**Background**

Small factories want to automate machine tending, part handling and light arc welding. They need a floor-standing six-axis industrial robot arm that one person can set up in an existing cell. The controller is a separate cabinet and isn't part of this job.

**Goals**

- Carry 6 kg at the tool flange. Tool and work may load axes 4, 5 and 6 with static moments of 12, 10 and 6 N m.
- Reach 1,422 mm horizontally from the first axis to the wrist centre.
- Repeat a position within ±0.1 mm.
- Turn at 180°/s or more on axes 1 to 3, 360°/s on axes 4 and 5, and 500°/s on axis 6.
- Travel at least ±150° on axes 1 and 4, and ±120° on axis 5.
- Pass the last 400 mm of the arm, wrist straight, through a machine door 200 mm square.
- Bring a dozen tool signals and two air lines to within 1 m of the flange.

**Constraints**

- Mass up to 150 kg, lifted by crane.
- Existing floor plates have four M16 threads on a 260 mm square. Tools fit ISO 9409-1-40-4-M6.
- Supply: 200 V three-phase, 1.5 kW averaged over a work cycle.
- The arm must hold its pose when power fails. If control fails at full speed, axes 1 to 3 must stop without a main structural part having to be replaced.
- Indoor use with dust, weld spatter and coolant drips, in two shifts.
- 1,500 arms a year. This is a middle-priced product: cost matters, but not ahead of accuracy and life.
- The maker machines, grinds, assembles and paints in house. Outside suppliers offer castings of all usual kinds, forgings, sheet metal, welding, extrusions, mouldings, gear cutting, heat treatment, circuit boards and catalogue drive parts.

## Design

**What the reach and the payload ask of each joint**

The shoulder sits 150 mm ahead of the waist axis and 450 mm up. A 614 mm lower arm, a 155 mm rise and a 640 mm forearm give 150 + 614 + √(155² + 640²) = 1,422 mm. Nearly equal links also let the hand work close to the column.

The worst static case is the arm stretched level. A moment of 10 N m on axis 5 puts the 6 kg about 170 mm beyond the wrist centre. I estimate 13, 14, 8 and 2 kg for lower arm, elbow, forearm and wrist. The shoulder then holds (13×0.25 + 14×0.65 + 8×1.05 + 2×1.27 + 6×1.44) × 9.81 = 313 N m. The elbow holds (14×0.04 + 8×0.44 + 2×0.66 + 6×0.83) × 9.81 = 102 N m.

| Axis | Needs, N m | Motor × ratio × efficiency | Rated / peak, N m |
|---|---|---|---|
| 1 waist | acceleration only | 3.18 × 120 × 0.85 | 320 / 970 |
| 2 shoulder | 313 | 4.1 × 120 × 0.85, reducer limits | 412 / 1,029 |
| 3 elbow | 102 | 1.91 × 121 × 0.85, reducer limits | 167 / 412 |
| 4 roll | 12 + 1 for the wrist | (0.477 × 1.6 − 0.36) × 50 × 0.85 | 17 / 52 |
| 5 bend | 10 + 1 | 0.318 × 1.5 × 50 × 0.7, reducer limits | 16 / 34 |
| 6 turn | 6 | 0.318 × 50 × 0.7 | 11 / 33 |

The 0.36 N m is the drag of the roll unit's seals. Stretched out, the arm has about 40 kg m² about the waist, so 970 N m gives up to 24 rad/s² and full speed in about 0.16 s, leaving out the motor's own inertia.

**Where the motors sit**

| Choice | Taken | Rejected, and why |
|---|---|---|
| Elbow drive | on the elbow | At the shoulder with a parallel link. It would save 7.5 kg × 9.81 × 0.614 = 45 N m of the shoulder's 412, but adds a link and pivots that limit travel. |
| Lower arm | on one side of the head | A fork. It needs a second bearing and takes the shoulder motor's place. |
| Wrist motors | crosswise in the forearm | Behind the elbow, with nested shafts. They would fill the neck's 52 mm bore and need more bevel gears. In the forearm the two motors cost the elbow only 0.65 × 9.81 × (0.415 + 0.505) = 6 N m. |
| Main reducers | two-stage cycloidal | Planetary: more backlash at 1.4 m. Strain wave: less tolerant of shock. |
| Waist cables | rolling loop round the reducer | Through a hollow reducer. The motor would move aside and need another gear stage. |

Each wrist motor is 100 mm long behind its flange, so it fits across a forearm 160 mm wide over the covers.

**Three main joints from one pattern**

Each motor carries a keyed 18-tooth pinion through the middle of its reducer to two 54-tooth crank gears. The reducer's own bearing pair carries the joint. Waist and shoulder share reducer, pinion, seal and O-rings. The waist motor stands in a well in the head, closed by foam gaskets and drained by a groove.

**A wrist without wires across the bend**

The roll motor sits off the axis and drives a hollow strain wave unit through a 25:40 spur pair. The wrist motors' wires run through a 16 mm bore on the roll axis and take the roll as twist over about 400 mm. They end in the forearm, so none crosses the bend.

One belt drives the bend's strain wave set. The other drives a shaft on the bend axis, a mitre pair and the turn's set. Bending therefore turns the flange slightly, and the controller must cancel it. Both motors slide on slotted plates, so an endless belt goes over its flanged pulley and is then tensioned by a screw.

**Stopping an arm that has lost control**

- **Waist:** ½ × 40 × 3.84² = 300 J. The base is grey iron and can't give, so the stop pin does. It is mild steel with a Ø20 neck, and bends about 17 mm at an estimated 14 to 24 kN. A bent pin comes out through a plugged Ø40 hole under the rear hood.
- **Shoulder:** about ½ × 33 × 3.49² = 200 J, taken at each end of the travel by one tough Ø20 pin with a polyurethane sleeve in the ductile iron head.
- **Elbow:** a cast dog meets a 12 mm polyurethane buffer squarely at −85.3° or +161°. Each takes about 50 J (½ × 7 × 3.84²) in 5 mm, at an estimated 19 kN.

**Material and process at 1,500 a year**

| Pieces | Material | Process and what it asks |
|---|---|---|
| Base | cast iron | sand cast with two cores; 1.5° draft |
| Turning head | ductile iron | sand cast on its side; one core forms well and underside |
| Lower arm, elbow housing, forearm | aluminium A356 | sand cast round cores; walls mostly 7 to 8 mm |
| Wrist body, connector box, hood, cable box, elbow cap, forearm covers | aluminium A356 | gravity die cast; repeated small shapes pay for a die |
| Covers, connector plate, hatch, motor plates, retainer, bracket | mild steel S235 | laser cut from three stock sheets, two bent |
| Tension blocks, waist stop pin | mild steel S235 | milled; turned |
| Conduit saddles, inlet cradle | aluminium 6061-T6 | laser cut from 9.5 mm plate |
| Quill, bend cap, gear carrier, wrist nose | aluminium 6061-T6 | turned |
| Waist hub, roll flange, bend sleeve, trunnion, shafts, washers, nut, tool flange | steel C45 | turned, drilled |
| Pinions, roll gear, seal sleeves, cable liner | case-hardening steel 16MnCr5 | turned, teeth hobbed, hardened, seats and seal tracks ground |
| Shoulder stop pins | alloy steel 42CrMo4 | turned, hardened, ground |
| Loop trough | HDPE | injection moulded |
| Gaskets | foam | steel-rule die |
| Encoder board | FR4 | etched, placed |

Motors, reducers, belts, pulleys, mitre gears, bearings, seals and connectors are bought. Each motor has a 24 V brake and an absolute encoder.

**Cables, hoses and grease**

Power, signals and tool wires enter through three unlike sockets at the rear. After the waist loop the first two motors' leads branch off in the head. The rest run through an outside conduit, the hollow lower arm and a second conduit to the elbow. Sixteen tool wires and two 6 mm air hoses end there. Each main reducer has a grease inlet on one side and an outlet on the other.

**Building and servicing it**

Assembly goes from the floor up: waist reducer, head, shoulder, lower arm, elbow, roll drive, forearm. The wrist is built on the bench and slid into its fork. The finished harnesses are then drawn in and clamped, the wrist motors and belts fitted, and the covers closed. Behind the battery hatch the encoder board has two battery sockets, so a new pack goes on before the old one comes off. Gauge-pin holes set axes 1 to 5 to zero; marks set axis 6.

**Check against the brief**

| Target | Verdict |
|---|---|
| 6 kg and tool moments | torques met at rest, on every joint. The roll unit's bearing also takes a tilting moment of (8×0.24 + 2×0.47 + 6×0.62) × 9.81 = 65 N m, more in motion: to be compared with the supplier's limit, and to be tested |
| Reach 1,422 mm | met |
| ±0.1 mm | to be tested |
| Speeds | designed for 220, 200, 220, 410, 410 and 610°/s; the roll motor needs 410/6 × 50 × 1.6 = 5,470 rpm. To be tested |
| Travel | met: ±170° waist, ±180° roll, ±135° bend |
| 200 mm door | met, 160 mm wide and about 102 mm high |
| Signals and air | met: 16 wires, two hoses, about 0.7 m from the flange |
| 150 kg, by crane | met, 130 kg; the head has an M12 thread for a lifting eye, which DIN 580 rates at 340 kg in straight pull |
| Floor and tool patterns | met: four 18 mm holes for M16 on a 260 mm square; four M6 on a 40 mm circle round a 25 mm centring bore |
| Set-up by one person | planned for, with a crane, four floor bolts and plugs that can't be swapped. To be tested |
| 200 V, 1.5 kW | voltage met; the motors total 3.25 kW, so the average depends on the cycle. To be tested |
| Hold without power | six brakes; the shoulder's must hold 313/120 = 2.6 N m. To be tested |
| Overrun | not met yet: the shoulder's stop pins must change, and the forearm can strike the head before its buffer, as below. All three axes to be tested |
| Dust, spatter, drips, two shifts | to be tested; the life of reducers, bearings and belts has yet to be worked out from a work cycle |
| Middle price | not costed; parts and hours must be priced before release |

Weak spots, all still open:

- The waist loop is drawn with a bend of 66 mm radius, but its upper leg can sag and tighten that wherever the trough's raised shelf doesn't carry it. It needs a life test.
- The shoulder sleeves are only 2.5 mm thick. A pin folds at about 92 kN, and stopping 200 J below that needs 2 × 200 / 92,000 = 4.3 mm of give, so arm and drive must supply the rest. An overrun may not cost us the arm, so soft steel pins like the waist's must replace the tough ones: 200 J bends a Ø20 neck less than the waist's 300 J does. Their free length, and how a bent one is drawn from its blind hole, have to be worked out.
- A waist overrun can put 24 kN × 0.158 m = 3.8 kN m through the head, and much of it through the shoulder's bearings. The reducer supplier must confirm that.
- With the lower arm 80° forward and the elbow at −80°, the wrist centre is level with the head's deck and 206 mm from the waist axis. The deck's 166 mm and the fork's 47 mm radius make 213 mm, so the forearm strikes the head before the dog reaches its buffer. Controller limits keep them apart in normal running, but can't once control has failed. The cabinet's stop circuit must therefore read both joints' encoders by itself and set the brakes early enough. As described so far it only cuts the supply to motors and brakes, so the controller's maker has to be asked for this; how far the arm runs on, and so how early that is, has to be measured.
- Axes 4 to 6 have no buffers; the controller alone limits them. A roll that overruns winds up the wrist's wires, so that axis needs a stop, or the stop circuit must watch it too.

Open points that hold up release:

- the shoulder's soft stop pins, not yet in the model that follows
- a stop circuit that reads the encoders by itself
- how far the arm runs on once the stop circuit has set the brakes
- the price of parts and hours

design.py (build123d, millimetres) builds the pieces and their assembly, and ends with product, the parts list, where each made piece names the folder of its shop programs. Its other words: bodies: what moves as one, the first standing still; joins: how the copies of a body hold; joints: a tree, each at 0 in the pose drawn; couples: gears, screws, belts and cables; order: each copy with the way it comes from, and how far; show: about six seconds of the product at work; stands: false if it is held, hung or bolted down; mounted: what a wall, door or bench holds; yearly: how many are made in a year; spec: the ratings, loads, sizes and flows of such a product; turn: leaves its place by turning; drives: what moves each axis; tools: tool points with their payload; harnesses: wires and cables with their ends, holds and runs, cut to length. Part 1 of 5:

FILE: design.py
"""Six-axis industrial robot arm: 6 kg payload, 1422 mm reach, 130 kg.

Each link is drawn in its own frame with the lower arm upright and the forearm level: x forward, y to the left, z up.
Drive pieces are drawn along z.
"""
import math
from collections import namedtuple
from contextlib import contextmanager
from functools import cache

from build123d import *


# ---------------------------------------------------------------- axes
SHOULDER_X, SHOULDER_Z = 150, 450
ARM_LENGTH, ELBOW_RISE, FOREARM_LENGTH, FLANGE_X = 614, 155, 640, 95
POSE = {"waist": 24, "shoulder": -22.5, "elbow": 3.5, "roll": 0, "bend": -65, "turn": 0}
TRAVEL = {"waist": (-170, 170), "shoulder": (-90, 155), "elbow": (-85, 160), "roll": (-180, 180), "bend": (-135, 135), "turn": (-360, 360)}

# ---------------------------------------------------------------- shop sizes
DRAFT = 1.5
SHUT_OFF = 3.5  # the lean of faces on which the halves of a mould or die close
FIT, LARGE_FIT = 0.03, 0.12  # off a pilot that is pushed into its bore
GRIP = 0.01  # on the seat of a bearing ring that is pressed
LEAD = 0.5  # lead-in chamfer of the seats
EDGE_BREAK = 0.3  # on the cut edges of the large castings; they are drawn sharp
DRILL_POINT = 0.3  # of the diameter, at 118 degrees
PLATE, THIN_PLATE, THICK_PLATE = 3.04, 1.52, 4.76  # stock sheet
PITCH = {3: 0.5, 4: 0.7, 5: 0.8, 6: 1, 8: 1.25, 10: 1.5, 12: 1.75}
CLEAR = {3: 3.4, 4: 4.5, 5: 5.5, 6: 6.6, 8: 9, 10: 11, 12: 13.5}
SINK = {3: 6.5, 4: 8, 5: 10, 6: 11, 8: 15, 10: 18, 12: 20}
CAP_HEAD = {3: (5.5, 2.5), 4: (7, 3), 5: (8.5, 4), 6: (10, 5), 8: (13, 6), 10: (16, 8), 12: (18, 10)}  # ISO 4762: head, key
BUTTON_HEAD = {3: (5.7, 2), 4: (7.6, 2.5), 5: (9.5, 3), 6: (10.5, 4)}  # ISO 7380
ZERO_PIN = 4  # an axis is at its zero when a gauge pin of this size passes from one link into the next
SHIM = 0.5  # nominal; each is chosen at assembly in steps of 0.05, the tool flange's in steps of 0.01
GLAND = 1.5  # depth of the recess for an O-ring of 2 mm cord
FACE_RING_D, VENT_RING_D = 46, 12  # over the O-rings on the reducers' carriers and in the waist's grease outlet

# ---------------------------------------------------------------- base
FOOT, FOOT_THICK, FOOT_BOLTS = 300, 18, 260
DRUM_R, DRUM_TOP, DRUM_BORE_R = 145, 172, 134
BASE_FLOOR, PEDESTAL_R = 12, 90
DUCT_HALF, BOX_HALF, BOX_TOP = 105, 142, 135
BOX_FRONT, BOX_BACK = -180, -237
# The waist's soft stop pin bends at 14 to 24 kN, takes the 300 J of an overrun in 17 mm, and is then renewed
STOP_X, STOP_Z, STOP_TOP, STOP_NECK, STOP_SHANK, STOP_SHANK_DEPTH = -158, 120, 161, 20, 28, 42
GREASE_X, GREASE_Y, GREASE_Z = -99, 19, 64
LOOP_R, LOOP_D, LOOP_LOW, LOOP_HIGH, LOOP_CLIP_PITCH = 114, 19, 30, 162, 16  # the harness loop round the waist, in a greased nylon spiral guard
TROUGH_R, TROUGH_RIM, TROUGH_FLOOR, TROUGH_WALL, TROUGH_DRAFT = (103, 126), (157, 170), 19.5, 2.5, 1.1  # its plastic trough: inner and outer wall
SHELF_ANGLES, SHELF_Z = (158, 276), 137  # where the loop's bend never comes, the trough's floor rises and carries the upper leg

# ---------------------------------------------------------------- turning head
DECK_R, SKIRT_Z, DECK_UNDER, DECK_TOP = 166, 166, 174, 186
DECK_CROWN = (40, 9)  # the deck rises to this radius, by this much
WAIST_CARRIER_Z, MOUNT_WALL, HUB_D = 132, 28, 168
WAIST_MOTOR_Z = WAIST_CARRIER_Z + MOUNT_WALL
MAIN_SEAL_DEPTH = 11  # from the motor's flange to its seal's shoulder; the motor's pilot keeps the seal in
TOWER_HALF, TOWER_TOP, WELL_HALF = 63, 300, 53
RING_R, RING_Y, RING_SHIFT = 100, -68, 4
PAD_Y, CABLE_BOX_Y = -122, -182
SPOUT_X, SPOUT_Z, SPOUT_ANGLE = 54, 308, 50  # where the lower conduit leaves the cable box
HOOD_FRONT, HOOD_TOP = -82, 262
LUG_X, LUG_TOP, LUG_HALF, LUG_THICK = 146, 564, 24, 42
STOP_D, STOP_DEPTH, STOP_HEAD, STOP_HEIGHT, STOP_SLEEVE_D = 20, 40, 22, 20, 26
MOTOR_FOAM, MOTOR_GAP, HOOD_FOAM, HOOD_GAP = 4, 2.5, 6, 4.2  # the gaskets of the waist motor's well, free and squeezed
CONDUIT_D = 38
CLAMP_D, CRADLE_DROP = 36, 9  # the clamps squeeze each conduit's end on its bush; a cradle ends this far short of the middle

# ---------------------------------------------------------------- lower arm
ARM_PARTING, ARM_OUT, ARM_IN, ARM_HALF, ARM_WALL = -110, -182, -100, 54, 8
SHANK_SLOPE = (10, 100)  # where the outer face rises out of the shoulder hub
SHOULDER_HUB_R, ELBOW_HUB_R = 90, 70
SHOULDER_HUB_WALL = 10
ELBOW_HUB_Y, ELBOW_DISH_Y, ELBOW_CARRIER_Y = -143, -138, -121
SADDLE_Z, SADDLE_SCREW_X, SADDLE_Y, SADDLE_THICK = (172, 390), 29, -141, 9.53
SADDLE_HALF, SADDLE_BACK, SADDLE_PIN_X, SADDLE_PIN_DEPTH = 35, 28, 20, 6  # each saddle lies against cast ledges and slides on two pins
SADDLE_PIN_HOLE = 5.98  # 6 P7: the pins go in from outside, and only their press fit keeps them there

# ---------------------------------------------------------------- elbow housing
CASING_BACK, CASING_FRONT, CASING_LOW, CASING_HIGH = 20, 136, 94, 228
CASING_NEAR, CASING_FAR, CASING_WALL = -72, 76, 8
WEB_NEAR, WEB_FAR, WEB_STEP = -46, 66, 36
ELBOW_RING_R, ELBOW_RING_Y, ELBOW_MOTOR_Y = 77, -40, -23
NOSE_R, NOSE_END, ROLL_ZERO_R, PAD_X = 68, 199, 62, 122
DOG_ANGLE, DOG_HALF, DOG_TOP, DOG_Y = 45, 19, 109, -104  # the dog meets a buffer on the lower arm squarely at either end of the travel
DOG_MEETS = (-85.3, 161)
BUFFER_D, BUFFER_HEIGHT, BUFFER_STUD, BUFFER_R, BUFFER_Y = 25, 12, 10, 94, -92  # each takes the 50 J of an overrun in 5 mm, at 19 kN
ROLL_SEAT_X, ROLL_MOTOR_Y = 180, 32.5
GEAR_WALL = (126, 133)  # between the wiring and the grease of the roll's gears
LINER_SEAL, LINER_SHOULDER = (20, 28, 6), 4  # track, seat and width of the seal in that wall, and the metal behind it
CAP_R, CAP_END, CAP_Y, CAP_Z = 49, -98, 20, 161

# ---------------------------------------------------------------- forearm and wrist
COLLAR_START, COLLAR_SEAT, COLLAR_END = 200, 213, 227
COLLAR_STEP_R, COLLAR_STEP_X = 45, 230  # what stands inside the seat of the collar's screws
NECK_R, NECK_BORE, RIB_R = 34, 52, 43
BODY_START, BODY_R = 380, 47
FORK_X, FORK_HALF, CHEEK_Y, RIM_Y, COVER_Y = 545, 39, 46, 56, 80
COVER_SCREW_X, COVER_SCREW_Z = (455, 565), 39  # even about the cover's middle, so that it closes either way round
BELLY_Z, BELLY_X = -49, 461
WRIST_R, WRIST_FACE = 38, 41
WRIST_NOSE_D, WRIST_NOSE_END = 68, 86
BEND_CUP_Y, TURN_CUP_X = 22, 66  # the flexsplines' output faces
BEND_BEARING_Y, BEND_SEAL = 26, (60, 70, 4)  # the left bearing's inner face; track, seat and width of the seal outside it

# ---------------------------------------------------------------- drives
Motor = namedtuple("Motor", "flange corner pcd screw pilot thick body length cap cap_length shaft reach key tap socket")
WAIST_MOTOR = Motor(100, 132, 115, 6, 95, 10, 96, 136, 66, 32, 19, 35, 6, 6, 54)
SHOULDER_MOTOR = Motor(130, 164, 145, 8, 110, 12, 122, 140, 68, 28, 19, 35, 6, 6, 76)
ELBOW_MOTOR = Motor(80, 104, 90, 6, 70, 8, 76, 136, 72, 28, 14, 22, 5, 5, 72)
WRIST_MOTOR = Motor(40, 54, 46, 4, 30, 5, 38, 82, 36, 18, 8, 26.7, 3, 3, 62)
ROLL_MOTOR = WRIST_MOTOR._replace(length=94, socket=74)
MOTORS = {"Waist": WAIST_MOTOR, "Shoulder": SHOULDER_MOTOR, "Elbow": ELBOW_MOTOR, "Roll": ROLL_MOTOR, "Wrist": WRIST_MOTOR}
SMALL_MOTORS = (ROLL_MOTOR, WRIST_MOTOR)  # sold with a 3 mm key on their 8 mm shaft; the shafts that they drive take the same
KEY = {3: (8, 1.8), 5: (12, 3), 6: (20, 3.5)}  # DIN 6885 A, by width: length, depth in the shaft

Cycloid = namedtuple("Cycloid", "flange pcd body output journal race pin_circle pin throw module cam pillar screw screw_pcd")
MAIN_REDUCER = Cycloid(172, 158, 140, 124, 112, 130, 120, 5, 1.1, 1, 26, 22, 12, 72)
ELBOW_REDUCER = Cycloid(145, 135, 122, 104, 96, 112, 102, 4, 0.9, 0.8, 22, 18, 10, 70)
PINS, PINION_TEETH, CRANK_TEETH = 40, 18, 54
CASE_FLANGE, DISC_Z, DISC_THICK, CRANK_GEAR = (28, 44), (20.1, 29), 8.4, (52, 62)  # from the carrier's face
BACKLASH = 0.08

ROLL_PINION_TEETH, ROLL_GEAR_TEETH = 25, 40  # module 1
WAVE_RATIO = 50
CUP_D, CUP_PCD, CUP_WIDTH, CUP_DEPTH, CUP_PITCH_D, CUP_BOSS, CUP_BOSS_PCD = 60, 54, 6.5, 21.4, 43.2, 3.6, 19  # size 17
CUP_BORE, CUP_SCREW, CUP_WASHER_THICK = 10, 5, 2.4  # six M5 of class 12.9, at 10 kN in steel and 6 kN in aluminium
CUP_DOWEL, CUP_DOWEL_PCD, CUP_DOWEL_PROUD = 3, 21.5, 3.3  # two dowels alone bear 45 N m
MITRE_MODULE, MITRE_TEETH, MITRE_FACE, MITRE_TOE, MITRE_BACK = 1, 25, 6, 9, 23  # the last two from the cones' apex
BELT_PITCH, BELT_WIDTH, PULLEY_Y, PULLEY_LENGTH = 3, 9, 59, 14  # HTD 3M
PULLEY_KEY = PULLEY_Y + PULLEY_LENGTH / 2
SMALL_PULLEY, LARGE_PULLEY = 20, 30
BEND_CENTRES, TURN_CENTRES = 225, 135  # belts of 525 and 360


# ================================================================ places
WAYS = {"+X": (1, 0, 0), "-X": (-1, 0, 0), "+Y": (0, 1, 0), "-Y": (0, -1, 0), "+Z": (0, 0, 1), "-Z": (0, 0, -1)}
FLIP = Rot(180, 0, 0)
UP = (Align.CENTER, Align.CENTER, Align.MIN)
DOWN = (Align.CENTER, Align.CENTER, Align.MAX)


def at(x, y, z, way="+Z", turn=0):
    """A place whose z axis points that way."""
    return Location(Plane((x, y, z), (0, 1, 0) if "X" in way else (1, 0, 0), WAYS[way])) * Rot(0, 0, turn)


def polar(r, angle):
    return r * math.cos(math.radians(angle)), r * math.sin(math.radians(angle))


def evenly(count, first=0):
    return [first + 360 * k / count for k in range(count)]


def circle_of(pcd, angles, place=Location()):
    return [place * Pos(*polar(pcd / 2, angle)) for angle in angles]


def lifted(places, height):
    return [place * Pos(0, 0, height) for place in places]


def side(y):
    """The sketch plane (x, z) at y; it faces right."""
    return Plane.XZ.offset(-y)


def across(x):
    """The sketch plane (y, z) at x; it faces forward."""
    return Plane.YZ.offset(x)


def level(z):
    return Plane.XY.offset(z)


# ================================================================ sketches and features
def rounded(corners):
    """The circles that round a polygon's corners (u, v, radius), given anticlockwise; hollow corners get a negative radius."""
    circles = []
    for k, (u, v, r) in enumerate(corners):
        here = Vector(u, v)
        back, on = ((Vector(*corners[i][:2]) - here).normalized() for i in (k - 1, (k + 1) % len(corners)))
        centre = here + (back + on).normalized() * (r / math.sin(math.radians(back.get_angle(on)) / 2))
        circles.append((centre.X, centre.Y, r if on.cross(back).Z > 0 else -r))
    return circles


def oblong(u0, u1, v0, v1, r):
    return rounded([(u0, v0, r), (u1, v0, r), (u1, v1, r), (u0, v1, r)])


def outline(circles, inset=0):
    """The face inside a band that is drawn anticlockwise round circles (u, v, radius)."""
    circles = [(Vector(u, v), r - inset) for u, v, r in circles]
    if len(circles) == 1:
        return Face(Wire.make_circle(circles[0][1], Plane(circles[0][0])))
    runs = []
    for (a, ra), (b, rb) in zip(circles, circles[1:] + circles[:1]):
        out = (b - a).normalized().rotate(Axis.Z, -math.degrees(math.acos((ra - rb) / (b - a).length)))
        runs.append((a + out * ra, b + out * rb))
    edges = []
    for (start, end), (after, _) in zip(runs, runs[1:] + runs[:1]):
        edges += [Edge.make_line(start, end), Edge.make_tangent_arc(end, end - start, after)]
    return Face(Wire(edges))


def prism(plane, circles, height, inset=0):
    return Solid.extrude(plane * outline(circles, inset), plane.z_dir * height)


def drafted(plane, circles, height, edge=0, inset=0, draft=DRAFT):
    """A cast boss or pocket that narrows away from the plane, with its far edge rounded."""
    far = plane.offset(height)
    with BuildPart() as boss:
        loft([plane * outline(circles, inset), far * outline(circles, inset + abs(height) * math.tan(math.radians(draft)))], ruled=True)
        if edge:
            fillet(boss.faces().sort_by(Axis(plane.origin, plane.z_dir * height))[-1].edges(), edge)
    return boss.part


def spun(corners, place=Location()):
    """A body of revolution from corners (r, z) or (r, z, fillet)."""
    with BuildPart() as body:
        with BuildSketch(Plane.XZ) as section:
            Polygon(*[corner[:2] for corner in corners], align=None)
            for r, z, radius in (corner for corner in corners if len(corner) == 3):
                fillet(section.vertices().sort_by_distance((r, z, 0))[0], radius)
        revolve(axis=Axis.Z)
    return body.part.moved(place)


def boss_on_wall(u, v, r, middle):
    """A screw boss that runs into the wall, away from the middle of the room."""
    out = Vector(u, v) + (Vector(u, v) - Vector(middle)).normalized() * 25
    return [(u, v, r), (out.X, out.Y, r + 12)]


def rod(d, z0, z1, place=Location()):
    return Solid.make_cylinder(d / 2, z1 - z0, Plane(place * Pos(0, 0, z0)))


def cut(*tools):
    for tool in tools:
        add(tool, mode=Mode.SUBTRACT)


def blend(casting, radius, *corners):
    """Cast fillets along the inside corners that run past these points."""
    for corner in corners:
        fillet(casting.edges().sort_by_distance(corner)[0], radius)


# Machined holes. Each place lies in the hole's mouth and points out of it.
Holes = namedtuple("Holes", "kind d depth places pitch", defaults=[0])


def tapped(m, depth, places):
    return Holes("tap", m, depth, places, PITCH[m])


def tapped_through(m, depth, places, pitch=0):
    return Holes("tap through", m, depth, places, pitch or PITCH[m])


def drilled(d, depth, places):
    return Holes("drill", d, depth, places)


def blind(d, depth, places):
    return Holes("blind", d, depth, places)


def reamed(d, depth, places, through=False):
    return Holes("ream through" if through else "ream", d, depth, places)


def recess(d, depth, *places):
    return Holes("recess", d, depth, places)


def seat(d, depth, *places):
    """A finely bored hole with a lead-in."""
    return Holes("seat", d, depth, places)


def bored(d, depth, *places):
    """A finely bored hole that lies too deep for an end mill."""
    return Holes("bore", d, depth, places)


def counterbored(m, sunk, depth, places):
    return [recess(SINK[m], sunk, *places), drilled(CLEAR[m], depth - sunk, lifted(places, -sunk))]


def plugged(depth, *places, m=8):
    """A grease passage, tapped for a taper plug DIN 906 of 1 mm pitch."""
    return [Holes("tap", m, 11, places, 1), drilled(m - 1, depth, places)]


def drill_below(holes):
    """The drill for a blind thread or pin hole."""
    return (round(holes.d - holes.pitch + 0.01, 1), 3 * holes.pitch) if "tap" in holes.kind else (holes.d - (0.2 if holes.d < 13 else 0.5), 1.5)


def machine(table):
    for holes in table:
        r, deep = holes.d / 2, -holes.depth
        corners = [(0, 0), (r + LEAD, 0), (r, -LEAD)] if holes.kind == "seat" else [(0, 0), (r, 0)]
        corners.append((r, deep))
        if holes.kind in ("tap", "ream"):
            drill, more = drill_below(holes)
            corners += [(drill / 2, deep), (drill / 2, deep - more)]
        tool = spun([*corners, (0, corners[-1][1] - (DRILL_POINT * holes.d if holes.kind == "blind" else 0))])
        with Locations(*holes.places):
            add(tool, mode=Mode.SUBTRACT)


# A turned piece: where it starts, then (diameter, end) for each step outside and inside; a bore of 0 is solid.
# A step that begins with a cone, as a seal's track does, has two more sizes: the cone's rise and its length.
Turned = namedtuple("Turned", "start outside inside edge", defaults=[(), 0.3])


def contour(piece, inside=False):
    """Corners (r, z) along the outside or the bore, with every sharp edge chamfered but those of a groove."""
    steps = (piece.inside or [(0, piece.outside[-1][1])]) if inside else piece.outside
    corners, start, metal = [], piece.start, 1 if inside else -1
    for k, (d, end, *cone) in enumerate(steps):
        for z, way, other in ((start, 1, k - 1), (end, -1, k + 1)):
            step = (steps[other][0] - d) * metal / 2 if 0 <= other < len(steps) else d
            groove = 0 <= other - way < len(steps) and (steps[other][0] - steps[other - way][0]) * metal > 0
            edge = piece.edge if d and step > 1.5 * piece.edge and end - start > 2 * piece.edge and not groove else 0
            rise, run = cone if cone and way > 0 else (edge, edge)
            corners += [(d / 2 + metal * rise, z), (d / 2, z + way * run)][::way] if edge else [(d / 2, z)]
        start = end
    return corners


def turned(piece):
    return spun(contour(piece) + contour(piece, inside=True)[::-1])


def involute_angle(module, teeth, r, backlash):
    """Half the angle that a 20 degree tooth spans at radius r."""
    pressure = math.radians(20)
    here = math.acos(min(module * teeth / 2 * math.cos(pressure) / r, 1))
    return math.degrees((math.pi / 2 - backlash / module) / teeth + math.tan(pressure) - pressure - math.tan(here) + here)


def spur_face(module, teeth):
    """A spur gear's outline, with a tooth on +x."""
    pitch_r = module * teeth / 2
    root, tip = pitch_r - 1.25 * module, pitch_r + module
    foot = max(root, pitch_r * math.cos(math.radians(20)))
    radii = [foot + (tip - foot) * share for share in (0, 0.15, 0.4, 0.7, 1)]
    half = [involute_angle(module, teeth, r, BACKLASH) for r in radii]
    edges = []
    for middle in evenly(teeth):
        rise, fall = ([Vector(polar(r, middle + hand * a)) for r, a in zip(radii, half)] for hand in (-1, 1))
        roots = [polar(root, middle + a) for a in (-half[0], half[0], 180 / teeth, 360 / teeth - half[0])]
        edges += [Edge.make_spline(rise), Edge.make_three_point_arc(rise[-1], polar(tip, middle), fall[-1]), Edge.make_spline(fall), Edge.make_three_point_arc(*roots[1:])]
        if foot > root:
            edges += [Edge.make_line(roots[0], rise[0]), Edge.make_line(fall[0], roots[1])]
    return Face(Wire(edges))


def hob(module, teeth, z0, z1):
    gaps = Face(Wire.make_circle(module * (teeth / 2 + 2)), [spur_face(module, teeth).outer_wire()])
    extrude(level(z0) * gaps, amount=z1 - z0, dir=(0, 0, 1), mode=Mode.SUBTRACT)


def key_place(shaft, width, z):
    return at(shaft / 2 - KEY[width][1], 0, z, "+X", 90)


def shaft_keyway(shaft, width, z):
    half = (KEY[width][0] - width) / 2
    return prism(Plane(key_place(shaft, width, z)), [(-half, 0, width / 2), (half, 0, width / 2)], width)


def keyway_top(shaft, width):
    return shaft / 2 - KEY[width][1] + width + 0.2


def hub_keyway(shaft, width, z0, z1):
    return Solid.make_box(keyway_top(shaft, width), width, z1 - z0, Plane((0, -width / 2, z0)))


# ================================================================ base
CASE_SEAT_Z = WAIST_CARRIER_Z - CASE_FLANGE[1]
WAIST_CASE_SCREWS = circle_of(MAIN_REDUCER.pcd, evenly(12), at(0, 0, CASE_SEAT_Z))
BOX_SCREWS = [at(BOX_FRONT, y, z, "-X") for y in (-BOX_HALF + 14, BOX_HALF - 14) for z in (18, BOX_TOP - 14)]
CLIP_RISE = LOOP_D / 2 + 9
BASE_CLIPS = [at(GREASE_X, hand * LOOP_CLIP_PITCH / 2 - 9, LOOP_LOW + CLIP_RISE, "-X", 90) for hand in (-1, 1)]  # their screws face the duct
TROUGH_SEAT = BASE_FLOOR + 2
TROUGH_SCREWS, TROUGH_FEET = (circle_of(2 * LOOP_R, angles, Pos(0, 0, TROUGH_SEAT)) for angles in ((-72, 148), (0, 76)))  # no screw lies where the loop rolls
STOP_SET_SCREW = at(BOX_FRONT, 0, STOP_Z - 26, "-X")
EARTH_BAR, EARTH_BAR_SCREWS = at(BOX_FRONT, -112, 70, "-X"), [Pos(0, -42), Pos(0, 42)]  # on the bare flange inside the connector box
WAIST_ZERO_Z = 156
BASE_GREASE = at(GREASE_X, GREASE_Y, GREASE_Z, "-X")  # the waist's inlet, under the reducer; the outlet lies over it, on the head
BASE_DEEP_HOLES = [tapped(6, 7, [BASE_GREASE]), drilled(5, 40, [BASE_GREASE]), tapped(5, 12, BASE_CLIPS), tapped(5, 7, TROUGH_SCREWS)]
BASE_HOLES = [
    drilled(18, FOOT_THICK, [at(x * FOOT_BOLTS / 2, y * FOOT_BOLTS / 2, 0, "-Z") for x in (-1, 1) for y in (-1, 1)]),  # M16 floor bolts
    reamed(12, FOOT_THICK, [at(x, y, 0, "-Z") for x, y in ((-100, -132), (100, -132), (132, -100))], through=True),  # floor dowels
    seat(MAIN_REDUCER.body, 9, at(0, 0, CASE_SEAT_Z)),
    tapped(6, 16, WAIST_CASE_SCREWS),
    seat(STOP_SHANK, STOP_SHANK_DEPTH, at(STOP_X, 0, STOP_Z)),
    tapped_through(6, STOP_X - STOP_SHANK / 2 - BOX_FRONT + 1, [STOP_SET_SCREW]),
    tapped(6, 12, BOX_SCREWS),
    tapped(5, 12, [EARTH_BAR * place for place in EARTH_BAR_SCREWS]),
    reamed(ZERO_PIN, 3, [at(DRUM_R - 3, 0, WAIST_ZERO_Z, "+X")]),
]


@cache
def base_form():
    with BuildPart() as form:
        add(drafted(level(0), oblong(-FOOT / 2, FOOT / 2, -FOOT / 2, FOOT / 2, 14), FOOT_THICK, edge=2))
        add(drafted(level(0), oblong(0, FOOT / 2 + 3, -30, 30, 2), FOOT_THICK - 4))  # reference pads
        add(drafted(level(0), oblong(-30, 30, -FOOT / 2 - 3, FOOT / 2 + 3, 2), FOOT_THICK - 4))
        add(spun([(0, 1), (DRUM_R + 2, 1), (DRUM_R + 2, FOOT_THICK + 1), (DRUM_R - 0.5, FOOT_THICK + 4, 6), (DRUM_R - 3.5, DRUM_TOP), (0, DRUM_TOP)]))
        add(drafted(level(0), oblong(BOX_FRONT + 6, 0, -DUCT_HALF, DUCT_HALF, 10), BOX_TOP, edge=5))
        add(drafted(level(0), oblong(BOX_FRONT - 14, -FOOT / 2 + 2, -BOX_HALF - 2, BOX_HALF + 2, 8), BOX_TOP + 1, edge=3))
        add(drafted(level(0), oblong(BOX_FRONT + 6, 0, -BOX_HALF - 1, BOX_HALF + 1, 2), FOOT_THICK - 2))
        add(drafted(level(BOX_TOP - 4), oblong(BOX_FRONT - 8, 8 - DRUM_BORE_R, -36, 36, 4), 10))  # rim round the stop pin's pit
        split(bisect_by=across(BOX_FRONT), keep=Keep.TOP)
        blend(form, 6, *[(x, y, 75) for x in (-100, -150) for y in (-DUCT_HALF, DUCT_HALF)])
        blend(form, 4, *[(-125, y, FOOT_THICK) for y in (-DUCT_HALF, DUCT_HALF)])
        pit, gutter = [(STOP_X, y, STOP_SHANK / 2 + 1) for y in (-12, 12)], [(STOP_X, 0, 5), (STOP_X + 12, DUCT_HALF + 5, 5)]
        cut(*[drafted(level(STOP_Z), plan, 24, draft=-DRAFT) for plan in (pit, gutter)])  # room for the stop pin to bend, drained to the left
    return form.part


@cache
def base_room():
    """The ring in which the harness rolls, the reducer's grease room and the duct to the connector box."""
    with BuildPart() as room:
        add(spun([(0, 60), (66, 60, 4), (67, CASE_SEAT_Z), (PEDESTAL_R, CASE_SEAT_Z), (PEDESTAL_R + 2, BASE_FLOOR, 5), (DRUM_BORE_R - 1, BASE_FLOOR, 5),
                  (DRUM_BORE_R + 1, DRUM_TOP), (0, DRUM_TOP)]))
        duct = drafted(across(BOX_FRONT), oblong(-DUCT_HALF + 13, DUCT_HALF - 13, BASE_FLOOR, BOX_TOP - 10, 6), 95, draft=0)
        under, wall = STOP_Z - STOP_SHANK_DEPTH - 6, DUCT_HALF - 3
        keel = rounded([(-24, under, 12), (24, under, 12), (54, STOP_Z - 10, 20), (wall, STOP_Z - 10, 2), (wall, BOX_TOP, 2), (-74, BOX_TOP, 2)])
        stop_boss = prism(across(BOX_FRONT), keel, -DRUM_BORE_R - 2 - BOX_FRONT)
        add(duct - rod(2 * LOOP_R, 0, DRUM_TOP) - stop_boss)
        cut(drafted(level(0), oblong(GREASE_X - 6, -72, -30, 30, 6), CASE_SEAT_Z - 8) & Solid.make_box(40, 80, 100, Plane((GREASE_X, -40, 0))))
        cut(*[drafted(Plane(place), [(0, 0, 10)], -3, draft=-30) for place in TROUGH_SCREWS + TROUGH_FEET])  # pads under the trough
    return room.part


def base_hollow():
    return drafted(level(0), [(0, 0, PEDESTAL_R - 10)], 50, edge=8, draft=4)


def make_base():
    with BuildPart() as base:
        add(base_form())
        cut(base_room(), base_hollow())
        machine(BASE_HOLES + BASE_DEEP_HOLES)
    return base.part


def trough_ring(grown, rims):
    """The trough's channel, grown by so much at its floor and walls."""
    lean, floor = math.tan(math.radians(TROUGH_DRAFT)), TROUGH_FLOOR - grown
    inner, outer = ([(r + hand * (grown + lean * (z - TROUGH_FLOOR)), z) for z in (floor, rim)] for r, hand, rim in zip(TROUGH_R, (-1, 1), rims))
    return spun([(*inner[0], 10 + grown), (*outer[0], 10 + grown), outer[1], (LOOP_R, rims[1]), (LOOP_R, rims[0]), inner[1]], Rot(0, 0, 180))


def trough_shelf(inset=0):
    first, last = SHELF_ANGLES
    sector = rounded([(0, 0, 30), *[(*polar(2 * LOOP_R, angle), 30) for angle in (first, (first + last) / 2, last)]])
    return drafted(level(BASE_FLOOR), sector, SHELF_Z - inset - BASE_FLOOR, edge=10 - inset, inset=inset)


def trough_cups(grown):
    """The hollow feet, in which the screws' heads lie sunk."""
    return [drafted(Plane(place).offset(10), [(0, 0, 6.5 + grown)], TROUGH_WALL - grown - 10, edge=1 + grown / 2) for place in TROUGH_SCREWS]


def trough_room():
    with BuildPart() as room:
        add(trough_ring(0, [rim + 21 for rim in TROUGH_RIM]))
        cut(trough_shelf())
        add(trough_cups(0))
        add([rod(CLEAR[5], 0, TROUGH_WALL, place) for place in TROUGH_SCREWS])
    return room.part


def trough_window():
    """The harness comes in at this end of the shelf."""
    return drafted(Plane.XY.rotated((0, 0, SHELF_ANGLES[0])), oblong(PEDESTAL_R - 20, DRUM_R + 10, -6, 31, 10), SHELF_Z - 12, draft=SHUT_OFF)


def make_loop_trough():
    with BuildPart() as trough:
        add(trough_ring(TROUGH_WALL, TROUGH_RIM))
        add(trough_cups(TROUGH_WALL))
        add([drafted(Plane(place), [(0, -6, 1), (0, 6, 1)], TROUGH_FLOOR - TROUGH_WALL - TROUGH_SEAT, draft=-DRAFT) for place in TROUGH_FEET])
        cut(trough_shelf(TROUGH_WALL), trough_room(), trough_window())
    return trough.part


BOX_OUTLINE = oblong(-BOX_HALF, BOX_HALF, 4, BOX_TOP, 8)
BOX_DEPTH, BOX_TAB = BOX_FRONT - BOX_BACK, 3
CONNECTOR_BOX_HOLES = [drilled(CLEAR[6], BOX_TAB, lifted(BOX_SCREWS, BOX_DEPTH)),
                       drilled(4, 6, [at(BOX_FRONT - 6, 0, 4, "-Z")])]  # weep hole at the lowest point of the base


def connector_box_room(stock=0):
    y, low, high, boss = BOX_HALF - 8, 12, BOX_TOP - 8, 15
    half = [(y - boss, low, 3), (y - boss, low + boss, 9), (y, low + boss, 3), (y, high - boss, 3), (y - boss, high - boss, 9), (y - boss, high, 3)]
    with BuildPart() as room:
        add(drafted(across(BOX_FRONT + stock), BOX_OUTLINE, BOX_TAB - BOX_DEPTH - stock, inset=5))
        add(drafted(across(BOX_BACK - stock), rounded(half + [(-u, v, r) for u, v, r in half[::-1]]), 10, draft=-DRAFT))  # leaves a tab for each screw
    return room.part


def connector_box_form(stock=0):
    with BuildPart() as form:
        add(drafted(across(BOX_FRONT + stock), BOX_OUTLINE, -BOX_DEPTH - 2 * stock))
        cut(connector_box_room(stock))
    return form.part


def make_connector_box():
    with BuildPart() as box:
        add(connector_box_form())
        machine(CONNECTOR_BOX_HOLES)
    return box.part


# ================================================================ turning head
CARRIER_ANGLES = [middle + turn for middle in (90, 270) for turn in (-35, 0, 35)]
MAIN_CARRIER_SCREWS = circle_of(MAIN_REDUCER.screw_pcd, CARRIER_ANGLES, Pos(0, 0, 4 - MOUNT_WALL) * FLIP)  # in the reducer's frame
HUB_ANGLES = [middle + turn for middle in evenly(4) for turn in (-15, 15)]
HUB_PCD = 146
SHOULDER_DRIVE = at(SHOULDER_X, -MOUNT_WALL, SHOULDER_Z, "-Y")
SHOULDER_ZERO, ELBOW_ZERO = polar(95, 28), polar(76, 7)  # the gauge pin's places, from each axis
SHOULDER_FACE = at(SHOULDER_X, 0, SHOULDER_Z, "+Y")
SHOULDER_MOTOR_SEAT = at(SHOULDER_X, 0, SHOULDER_Z, "-Y", -120)
SHOULDER_MOTOR_SCREWS = circle_of(SHOULDER_MOTOR.pcd, evenly(4, 45), SHOULDER_MOTOR_SEAT * FLIP)
LEG = [(SHOULDER_X + RING_SHIFT, SHOULDER_Z, RING_R), (64, 186, 10), (127, 186, 10)]
LEG_POCKET = rounded([(66, 196, 12), (128, 196, 12), (183, 325, 12), (66, 325, 12)])
PAD_POCKET = rounded([(-66, 220, 6), (-40, 220, 6), (-40, 196, 6), (2, 196, 6), (2, 220, 6), (38, 220, 6), (48, 254, 6), (-52, 254, 8)])
HOOD_PLAN = rounded([(HOOD_FRONT, 72, 14), (-204, 90, 22), (-228, 0, 200), (-207, -84, 90), (-140, -162, 60), (HOOD_FRONT, -176, 14)])
HOOD_SCREWS = [at(x, y, DECK_TOP) for x, y in ((-97, 59), (-190, 73), (-193, -71), (-130, -147))]
CABLE_BOX_SCREWS = [at(x, PAD_Y, z, "-Y") for x, z in ((-52, 208), (14, 208), (0, 266))]
TOWER_SCREWS = [at(x, y * hand, TOWER_TOP) for x, y in ((-58, 30), (10, 58)) for hand in (-1, 1)]
SHOULDER_STOPS = [at(x, RING_Y, z, "-Y") for x, z in ((68, 380), (121, 346))]
# The loop's two upper clips are lowered through the deck on a bent bracket
BRACKET_Z = DECK_TOP + 6
BRACKET = Rot(0, 0, -12) * Pos(-104, 0, BRACKET_Z)  # the loop leaves its clips on a tangent
BRACKET_SCREWS = [(-43, hand * LOOP_CLIP_PITCH / 2) for hand in (-1, 1)]
BRACKET_CLIPS = [at(0, y, LOOP_HIGH + CLIP_RISE - BRACKET_Z, "-X", 90) for _, y in BRACKET_SCREWS]
STOP_HATCH_D, STOP_HATCH_OUT = 40, 3  # a bent waist stop pin is drawn out through this hole under the hood, set out from the harness's slot
STOP_HATCH = at(*polar(STOP_HATCH_OUT - STOP_X, 200), DECK_TOP)
SHOULDER_VENT = at(SHOULDER_X + RING_SHIFT - RING_R + 0.5, -19, SHOULDER_Z, "-X")  # the shoulder's grease outlet, on the motor's side of the reducer
HOOD_CLIP, SHOULDER_CLIP = at(-140, -88, DECK_TOP), at(-90, 100, DECK_TOP, turn=90)
WAIST_VENT = at(0, HUB_PCD / 2, DECK_TOP + 7)  # the waist's grease outlet
DECK_SLOT = rounded([(-90.5, -64, 16), (-90.5, 45, 11), (-129, 47, 11), (-135, -8, 60), (-125, -64, 16)])
DECK_SLOPE = math.degrees(math.atan2(DECK_CROWN[1], DECK_R - DECK_CROWN[0]))
DECK_SCREWS = [Rot(0, 0, angle) * Pos(DECK_R, 0, DECK_TOP - 1) * Rot(0, DECK_SLOPE, 0) * Pos(-14, 0) for angle in (-68, -59)]  # blank the threads for the user's fittings
HEAD_HOLES = [
    seat(HUB_D, 3, at(0, 0, WAIST_MOTOR_Z - 3, "-Z")),
    tapped(8, 16, circle_of(HUB_PCD, HUB_ANGLES, at(0, 0, WAIST_MOTOR_Z, "-Z"))),
    reamed(6, 9, circle_of(HUB_PCD, [90], at(0, 0, WAIST_MOTOR_Z, "-Z"))),
    *plugged(WAIST_VENT.position.Z - WAIST_MOTOR_Z, WAIST_VENT),
    tapped(6, 10, DECK_SCREWS),
    tapped(5, 8, [*HOOD_SCREWS[1:], HOOD_CLIP, SHOULDER_CLIP]),
    tapped_through(5, DECK_TOP - DECK_UNDER, HOOD_SCREWS[:1]),
    tapped(5, 11, [BRACKET * Pos(x, y) for x, y in BRACKET_SCREWS]),
    recess(STOP_HATCH_D, DECK_TOP - SKIRT_Z + 1, STOP_HATCH * at(0, 0, SKIRT_Z - DECK_TOP, "-Z")),
    tapped(4, 8, TOWER_SCREWS),
    tapped(12, 23, [at(LUG_X, -20, LUG_TOP)]),  # for a lifting eye DIN 580 M12, whose shank is 20.5 long
    seat(MAIN_REDUCER.output, 3, SHOULDER_DRIVE * Pos(0, 0, 3)),
    recess(FACE_RING_D, GLAND, SHOULDER_DRIVE),
    reamed(STOP_D, STOP_DEPTH + 1, SHOULDER_STOPS),
    reamed(ZERO_PIN, 8, [at(SHOULDER_X + SHOULDER_ZERO[0], RING_Y, SHOULDER_Z + SHOULDER_ZERO[1], "-Y")]),
    reamed(ZERO_PIN, 24, [at(173, 0, WAIST_ZERO_Z, "+X")], through=True),
    tapped(6, 13, CABLE_BOX_SCREWS),
    seat(SHOULDER_MOTOR.pilot, 4, SHOULDER_FACE),
    seat(47, MAIN_SEAL_DEPTH - 4, SHOULDER_FACE * Pos(0, 0, -4)),
    recess(34, MOUNT_WALL - MAIN_SEAL_DEPTH, SHOULDER_FACE * Pos(0, 0, -MAIN_SEAL_DEPTH)),
    *plugged(SHOULDER_X - 16 - SHOULDER_VENT.position.X, SHOULDER_VENT * Pos(0, 0, 0.3), m=10),
    *counterbored(12, 13, MOUNT_WALL - 4, [SHOULDER_DRIVE * place for place in MAIN_CARRIER_SCREWS]),
    tapped_through(8, MOUNT_WALL + 3, SHOULDER_MOTOR_SCREWS),
]


@cache
def head_form():
    t = TOWER_HALF
    with BuildPart() as form:
        add(spun([(0, WAIST_MOTOR_Z - 3), (90, WAIST_MOTOR_Z - 3), (90, SKIRT_Z), (DECK_R, SKIRT_Z), (DECK_R, DECK_TOP - 1, 8),
                  *[(r, DECK_TOP - 1 + DECK_CROWN[1]) for r in (DECK_CROWN[0], 0)]]))
        add(prism(level(SKIRT_Z), HOOD_PLAN, DECK_TOP - SKIRT_Z))  # shelf under the hood
        add(prism(level(DECK_UNDER), rounded([(t - 3, -t, 24), (t - 1, 0, 200), (t - 3, t, 24), (1 - t, t, 24), (-t - 1, 0, 200), (1 - t, -t, 24)]), TOWER_TOP - DECK_UNDER))
        bridge = rounded([(HOOD_FRONT + 5, 176, 12), (30, 176, 12), (30, 252, 12), (HOOD_FRONT + 5, 252, 14)])
        foot, crown = ((HOOD_FRONT + HOOD_GAP - (z - DECK_TOP) * math.tan(math.radians(DRAFT)), z, 2) for z in (178, 257))
        for hand in (-1, 1):
            add(drafted(side(0), bridge, (t - 4) * hand, edge=6))
            add(drafted(side(0), rounded([foot, (-WELL_HALF, 178, 2), (-WELL_HALF, 257, 2), crown]), 37 * hand))  # seat for the hood's gasket
        add(drafted(side(-30), rounded([(-76, 176, 8), (36, 176, 8), (62, 256, 16), (10, 292, 30), (-40, 282, 30), (-76, 244, 16)]), -30 - PAD_Y))
        add(drafted(side(0), LEG, -RING_Y, edge=5))
        slope = prism(across(0), rounded([(-20, 160, 2), (80, 160, 2), (80, 250, 2), (-20, 385, 2)]), 300)
        add(drafted(side(0), LEG, -55, edge=5) & slope)  # buttress under the shoulder motor
        toe = [(-50, 172, 298), (-62, 162, 284), (-76, 142, 252), (-96, 122, 224), (-118, 104, 210)]  # y, front, top
        loft([side(y) * outline(rounded([(30, 177, 2), (front - 0.42 * (top - 177), 177, 2), (front, top, 18), (30, top, 6)])) for y, front, top in toe])
        add(drafted(side(0), oblong(LUG_X - LUG_HALF, LUG_X + LUG_HALF, LUG_TOP - 40, LUG_TOP + 20, 6), LUG_THICK, edge=3))
        for hand in (-1, 1):  # the dog that meets the waist's stop pin
            add(drafted(side(0), rounded([(149, 146, 3), (170, 146, 5), (177, 180, 5), (149, 180, 3)]), 12 * hand, edge=2))
        split(bisect_by=level(LUG_TOP), keep=Keep.BOTTOM)
        cut(Solid.make_box(200, 400, 20, Plane((HOOD_FRONT + 3.5 - 200, -200, DECK_TOP))))  # the hood's seat
        add(drafted(Plane(BRACKET), oblong(-51, -36, -17, 17, 4), DECK_TOP - BRACKET_Z, draft=-DRAFT))  # pad for the loop's bracket
        cut(drafted(side(RING_Y - 1), [(SHOULDER_X, SHOULDER_Z, 89)], RING_Y - 1 + MOUNT_WALL + 3, edge=4))  # shroud round the reducer
        cut(drafted(side(60), LEG_POCKET, 112, edge=6), drafted(side(-40), oblong(72, 112, 201, 216, 6), 44, edge=3))
        cut(drafted(side(PAD_Y - 6), PAD_POCKET, -62, edge=3))
        blend(form, 8, (138, 25, DECK_TOP))
        blend(form, 7, (0, t, DECK_TOP + 6))
        blend(form, 8, (137, 0, 358))
        blend(form, 5, (LUG_X, -42, SHOULDER_Z + RING_R), (50, -96, 224), (-15, -t, 286))
        blend(form, 3, (70, -118, DECK_TOP + 1))
        x, _, z = SHOULDER_STOPS[0].position
        add(drafted(side(0), [(x, z, 17), (x + 5, z - 12, 22)], -RING_Y, edge=3))  # boss round the rear stop pin
    return form.part


@cache
def head_room():
    """The waist motor's well, 3 clear of its flange all round, and the window for its plugs."""
    with BuildPart() as room:
        add(prism(level(WAIST_MOTOR_Z - 40), oblong(-WELL_HALF, WELL_HALF, -WELL_HALF, WELL_HALF, 10), TOWER_TOP - WAIST_MOTOR_Z + 70))
        add(prism(across(HOOD_FRONT - 20), oblong(-20, 20, 200, 244, 6), 60))
    return room.part


WELL_DRAIN = [(WELL_HALF - 5, 0, 5), (95, 0, 5)]  # a groove 3 high at the well's floor


def make_turning_head():
    with BuildPart() as head:
        add(head_form())
        cut(head_room())
        cut(rod(2 * DRUM_R + 2, SKIRT_Z - 1, DECK_UNDER) - rod(180, 0, DECK_TOP))  # the skirt laps over the drum
        cut(prism(level(SKIRT_Z), DECK_SLOT, 30), prism(level(WAIST_MOTOR_Z - 3), WELL_DRAIN, 6))
        machine(HEAD_HOLES)
    return head.part


HOOD_HEIGHT = HOOD_TOP - DECK_TOP
HOOD_SPOT = 1.5  # spot faces under its screws
HOOD_PILLAR = 72  # under each screw
HOOD_CORNER = HOOD_PLAN[4]
HOOD_SIDE_SCREWS = [Pos(*HOOD_CORNER[:2], DECK_TOP) * Rot(0, 0, 232) * Pos(HOOD_CORNER[2], 0) * Rot(0, -DRAFT, 0) * at(0, 0, z, "+X") for z in (10, 47)]  # blank the threads for a user's bracket
HOOD_HOLES = [*counterbored(5, HOOD_SPOT, 5, lifted(HOOD_SCREWS, HOOD_HEIGHT)), recess(SINK[5], 1, *[place * FLIP for place in lifted(HOOD_SCREWS, HOOD_PILLAR - 1)]),
              tapped_through(4, 5, HOOD_SIDE_SCREWS)]


def rear_hood_skin(stock=0):
    return drafted(level(DECK_TOP - stock), HOOD_PLAN, HOOD_HEIGHT + stock, edge=7)


def hood_door(middle, half, high, corner):
    low, top = DECK_TOP - 6, DECK_TOP + high
    foot = half + (top - low) * math.tan(math.radians(SHUT_OFF))
    return rounded([(middle - foot, low, 1), (middle + foot, low, 1), (middle + half, top, corner), (middle - half, top, corner)])


def rear_hood_room(stock=0):
    """The doors run on through the wall, and end on a slope outside it."""
    with BuildPart() as doors:
        for y, half, high in ((0, 20, 58), (-144, 15, 54)):  # to the waist motor and the cable box
            add(prism(across(HOOD_FRONT - 20), hood_door(y, half, high, 10), 26))
        add(prism(side(95), hood_door(-129, 9, 34, 8), 30))  # to the shoulder motor
        add(drafted(level(DECK_TOP - stock), HOOD_PLAN, HOOD_HEIGHT, inset=-3, draft=SHUT_OFF), mode=Mode.INTERSECT)
    with BuildPart() as room:
        add(drafted(level(DECK_TOP - stock), HOOD_PLAN, HOOD_HEIGHT + stock - 4.5, edge=3, inset=4.5))
        add(doors.part)
    return room.part


def rear_hood_form(stock=0):
    with BuildPart() as form:
        add(rear_hood_skin(stock))
        cut(rear_hood_room(stock))
    return form.part


def make_rear_hood():
    with BuildPart() as hood:
        add(rear_hood_form())
        machine(HOOD_HOLES)
    return hood.part


SPOUT_EDGE = polar(42, SPOUT_ANGLE + 90)
CABLE_BOX_OUTLINE = rounded([(-79, 191, 8), (40, 191, 8), (SPOUT_X - SPOUT_EDGE[0], SPOUT_Z - SPOUT_EDGE[1], 8), (SPOUT_X + SPOUT_EDGE[0], SPOUT_Z + SPOUT_EDGE[1], 8),
                             (-34, 300, 40), (-79, 248, 12)])
SPOUT = Pos(SPOUT_X, (PAD_Y + CABLE_BOX_Y) / 2 - 1, SPOUT_Z) * Rot(0, 90 - SPOUT_ANGLE, 0)
BOX_COVER_SCREWS = [(-70, 200), (34, 200), (75, 279), (21, 324), (-69, 246), (-7, 278)]
SPOUT_BUSH = 25  # behind the face
SPOUT_CLIP = at(SPOUT_X, SPOUT.position.Y + CLAMP_D / 2 + 2, SPOUT_Z, "-Y", SPOUT_ANGLE + 90) * Pos(-CLAMP_D / 2 - 9, SPOUT_BUSH)
CABLE_BOX_DEPTH = PAD_Y - CABLE_BOX_Y
CABLE_BOX_HOLES = [
    tapped(4, 9, [at(x, CABLE_BOX_Y, z, "-Y") for x, z in BOX_COVER_SCREWS]),
    drilled(CLEAR[6], 5, [place * FLIP for place in CABLE_BOX_SCREWS]),
    recess(28, 9, at(-80, -146, 223, "-X")),
    recess(CONDUIT_D + 5, 8, SPOUT),
    tapped_through(5, PAD_Y - SPOUT_CLIP.position.Y, [SPOUT_CLIP]),
]


def cable_box_room(stock=0):
    mouth = side(CABLE_BOX_Y - stock)
    with BuildPart() as room:
        add(drafted(mouth, CABLE_BOX_OUTLINE, 5 - CABLE_BOX_DEPTH - stock, inset=4.5))
        for x, z in BOX_COVER_SCREWS[:-1]:
            cut(drafted(mouth, boss_on_wall(x, z, 5.5, (0, 250)), -CABLE_BOX_DEPTH - stock, draft=-DRAFT))
            fillet(room.edges(Select.NEW).sort_by(SortBy.LENGTH)[-2:], 2.5)
        fillet(room.faces().sort_by(Axis.Y)[-1].edges(), 1.5)
        cut(drafted(mouth, [(*BOX_COVER_SCREWS[-1], 4.5)], -CABLE_BOX_DEPTH - stock, draft=-DRAFT), drafted(Plane(SPOUT_CLIP), [(0, 0, 6)], -8, draft=-10))
    return room.part


def cable_box_form(stock=0):
    with BuildPart() as form:
        add(drafted(side(CABLE_BOX_Y - stock), CABLE_BOX_OUTLINE, -CABLE_BOX_DEPTH - 2 * stock))
        cut(cable_box_room(stock))
    return form.part


def make_cable_box():
    with BuildPart() as box:
        add(cable_box_form())
        machine(CABLE_BOX_HOLES)
    return box.part


# ================================================================ lower arm
SHOULDER_SEAT_Y = -MOUNT_WALL - CASE_FLANGE[1]
SHOULDER_SCREWS = circle_of(MAIN_REDUCER.pcd, evenly(24, 142.5)[:18], at(0, ARM_PARTING, 0, "-Y"))
ELBOW_DRIVE = at(0, ELBOW_CARRIER_Y, ARM_LENGTH, "+Y", 90)
ELBOW_SKIRT_Y = -104
ELBOW_CARRIER_SCREWS = circle_of(ELBOW_REDUCER.screw_pcd, CARRIER_ANGLES, at(0, ELBOW_DISH_Y, ARM_LENGTH, "-Y", 90))

SADDLE_SCREWS = [at(x, ARM_OUT, z, "-Y") for z in SADDLE_Z for x in (-SADDLE_SCREW_X, SADDLE_SCREW_X)]
SHOULDER_GREASE = [at(x, ARM_PARTING, -16, "-Y") for x in (34, -34)]  # the inlet, and the air bleed of the first filling; the outlet is in the head
ELBOW_GREASE = at(0, ELBOW_DISH_Y - 3, ARM_LENGTH, "-Y")  # into the carrier's bore
BUFFER_SEATS = [at(0, BUFFER_Y, ARM_LENGTH, "-Y", DOG_ANGLE + angle) * Pos(BUFFER_R, 0) * Rot(hand * (90 - DRAFT), 0, 90 + 90 * hand) * Pos(0, 0, DOG_HALF + BUFFER_HEIGHT) * Rot(0, 180, 0)
                for angle, hand in zip(DOG_MEETS, (1, -1))]  # z points at the dog, y out of the arm's inner face
ARM_EARTH = at(20, ARM_PARTING + 1, 112, "-Y")  # on a bare spot face behind the lower slot
SADDLE_PINS = [at(x, ARM_IN + 3, z, "+Y") for z in SADDLE_Z for x in (-SADDLE_PIN_X, SADDLE_PIN_X)]
ARM_DEEP_HOLES = [tapped(6, BUFFER_STUD + 2, BUFFER_SEATS), tapped(5, 10, [ARM_EARTH])]
ZERO_LUGS = [(*SHOULDER_ZERO, 0, -20), (*ELBOW_ZERO, ARM_LENGTH, 26)]  # x and z from the hub, the hub's z, height over the parting
ARM_HOLES = [
    seat(MAIN_REDUCER.body, 9, at(0, SHOULDER_SEAT_Y, 0, "+Y")),
    recess(ELBOW_REDUCER.body + 4, ELBOW_SKIRT_Y - ELBOW_CARRIER_Y - 3, at(0, ELBOW_SKIRT_Y, ARM_LENGTH, "+Y")),
    seat(ELBOW_REDUCER.output, 3, ELBOW_DRIVE * Pos(0, 0, 3)),
    recess(FACE_RING_D, GLAND, ELBOW_DRIVE),
    reamed(SADDLE_PIN_HOLE, ARM_IN + 3 - ARM_PARTING, SADDLE_PINS, through=True),
    recess(15, 2, ARM_EARTH * Pos(0, 0, 2)),
    *counterbored(6, 7, SHOULDER_SEAT_Y - ARM_PARTING, SHOULDER_SCREWS),
    *counterbored(10, 7, ELBOW_CARRIER_Y - ELBOW_DISH_Y, ELBOW_CARRIER_SCREWS),
    *counterbored(5, 3, SADDLE_Y - CRADLE_DROP - ARM_OUT + 1, lifted(SADDLE_SCREWS, 1)),
    *[reamed(ZERO_PIN, abs(height), [at(x, ARM_PARTING - max(height, 0), hub + z, "-Y")], through=True) for x, z, hub, height in ZERO_LUGS],
    tapped_through(8, SHOULDER_HUB_WALL, SHOULDER_GREASE, 1),
    tapped_through(8, ELBOW_CARRIER_Y - GLAND - ELBOW_GREASE.position.Y, [ELBOW_GREASE], 1),
]


def ease(z, z0, z1):
    """Rises smoothly from 0 at z0 to 1 at z1."""
    share = min(max((z - z0) / (z1 - z0), 0), 1)
    return share * share * (3 - 2 * share)


def shank_section(z):
    """A D section, widest on the parting: it flares into both hubs, and its outer face sinks toward them."""
    low, high = 1 - ease(z, *SHANK_SLOPE), ease(z, 425, 600)
    half = ARM_HALF + 2 * ease(z, 170, 60) + 13 * ease(z, 440, 650)
    out = ARM_OUT + (ARM_PARTING + 2 - ARM_OUT) * low + (ELBOW_HUB_Y + 2 - ARM_OUT) * high
    widest = ARM_PARTING + 16 * ease(z, 70, 0)
    belly = ARM_IN - widest + 25 * ease(z, 200, 40)
    r = 19 - 11 * high - 13 * low
    lean = (widest - out - r) * math.tan(math.radians(DRAFT))
    return level(z) * outline([(half - lean - r, out + r, r), (half - belly, widest, belly), (belly - half, widest, belly), (r + lean - half, out + r, r)])


def buffer_bar():
    """A curved bar across the arm's inner face, with a buffer on each end"""
    top = BUFFER_Y + BUFFER_D / 2
    with BuildPart() as bar:
        add(spun([(BUFFER_R - 14, ARM_PARTING), (BUFFER_R + 20, ARM_PARTING), (BUFFER_R + 19, top, 4), (BUFFER_R - 13, top, 4)], at(0, 0, ARM_LENGTH, "+Y", -90)))
        for place in BUFFER_SEATS:
            split(bisect_by=Plane(place), keep=Keep.BOTTOM)
    return bar.part


@cache
def arm_form():
    with BuildPart() as form:
        loft([shank_section(z) for z in (*range(SHANK_SLOPE[0], 150, 15), *range(164, ARM_LENGTH + 1, 30))])
        add(drafted(side(ARM_PARTING), [(0, 0, SHOULDER_HUB_R)], ARM_PARTING - SHOULDER_SEAT_Y))
        add(drafted(side(ARM_PARTING), oblong(-ARM_HALF, ARM_HALF, 50, 98, 10), ARM_PARTING - SHOULDER_SEAT_Y + 2, edge=2))  # dog for the shoulder buffers
        hub = [(0, ELBOW_SKIRT_Y), (ELBOW_HUB_R - 0.2, ELBOW_SKIRT_Y), (ELBOW_HUB_R, ARM_PARTING), (ELBOW_HUB_R - 1, ELBOW_HUB_Y, 6), (0, ELBOW_HUB_Y)]
        add(spun(hub, at(0, 0, ARM_LENGTH, "+Y", -90)))
        for x, z, middle, height in ZERO_LUGS:
            add(drafted(side(ARM_PARTING), [(0.85 * x, middle + 0.85 * z, 8), (x, middle + z, 5.5)], height, edge=1.5))
        x, z = polar(BUFFER_R, -54)
        for height in (-10, 18):  # boss behind the front buffer
            add(drafted(side(ARM_PARTING), [(x, ARM_LENGTH + z, 13)], height, edge=6 if height > 0 else 0))
        add(drafted(side(ARM_PARTING), rounded([(-42, 478, 7), (-42, 606, 7), (-90, 529, 7)]), 16, edge=5))  # gusset behind the rear one
        add(buffer_bar())
        floor = DOG_Y - 2.5 - BUFFER_Y
        cut(*[prism(Plane(place), rounded([(-21, floor, 3), (21, floor, 3), (22, 20, 3), (-22, 20, 3)]), 50) for place in BUFFER_SEATS])  # room for buffer and dog
        dish = [(0, ELBOW_DISH_Y - 3), (13, ELBOW_DISH_Y - 3, 2), (15, ELBOW_DISH_Y), (49, ELBOW_DISH_Y, 4), (62, ELBOW_DISH_Y - 22), (0, ELBOW_DISH_Y - 22)]
        cut(spun(dish, at(0, 0, ARM_LENGTH, "+Y", -90)))
        cut(drafted(side(SHOULDER_SEAT_Y + 6), [(0, 0, 67.5)], SHOULDER_SEAT_Y + 6 - ARM_PARTING - SHOULDER_HUB_WALL, edge=4))  # grease room
    return form.part


ARM_PASSAGE = rounded([(-45, ARM_OUT + ARM_WALL, 10), (45, ARM_OUT + ARM_WALL, 10), (46, ARM_PARTING, 6), (-46, ARM_PARTING, 6)])
LOWER_SLOT = [(0, 88, 28), (0, 132, 28)]
UPPER_SLOT = [(-4, 468, 24), (14, 526, 10), (-34, 526, 10)]
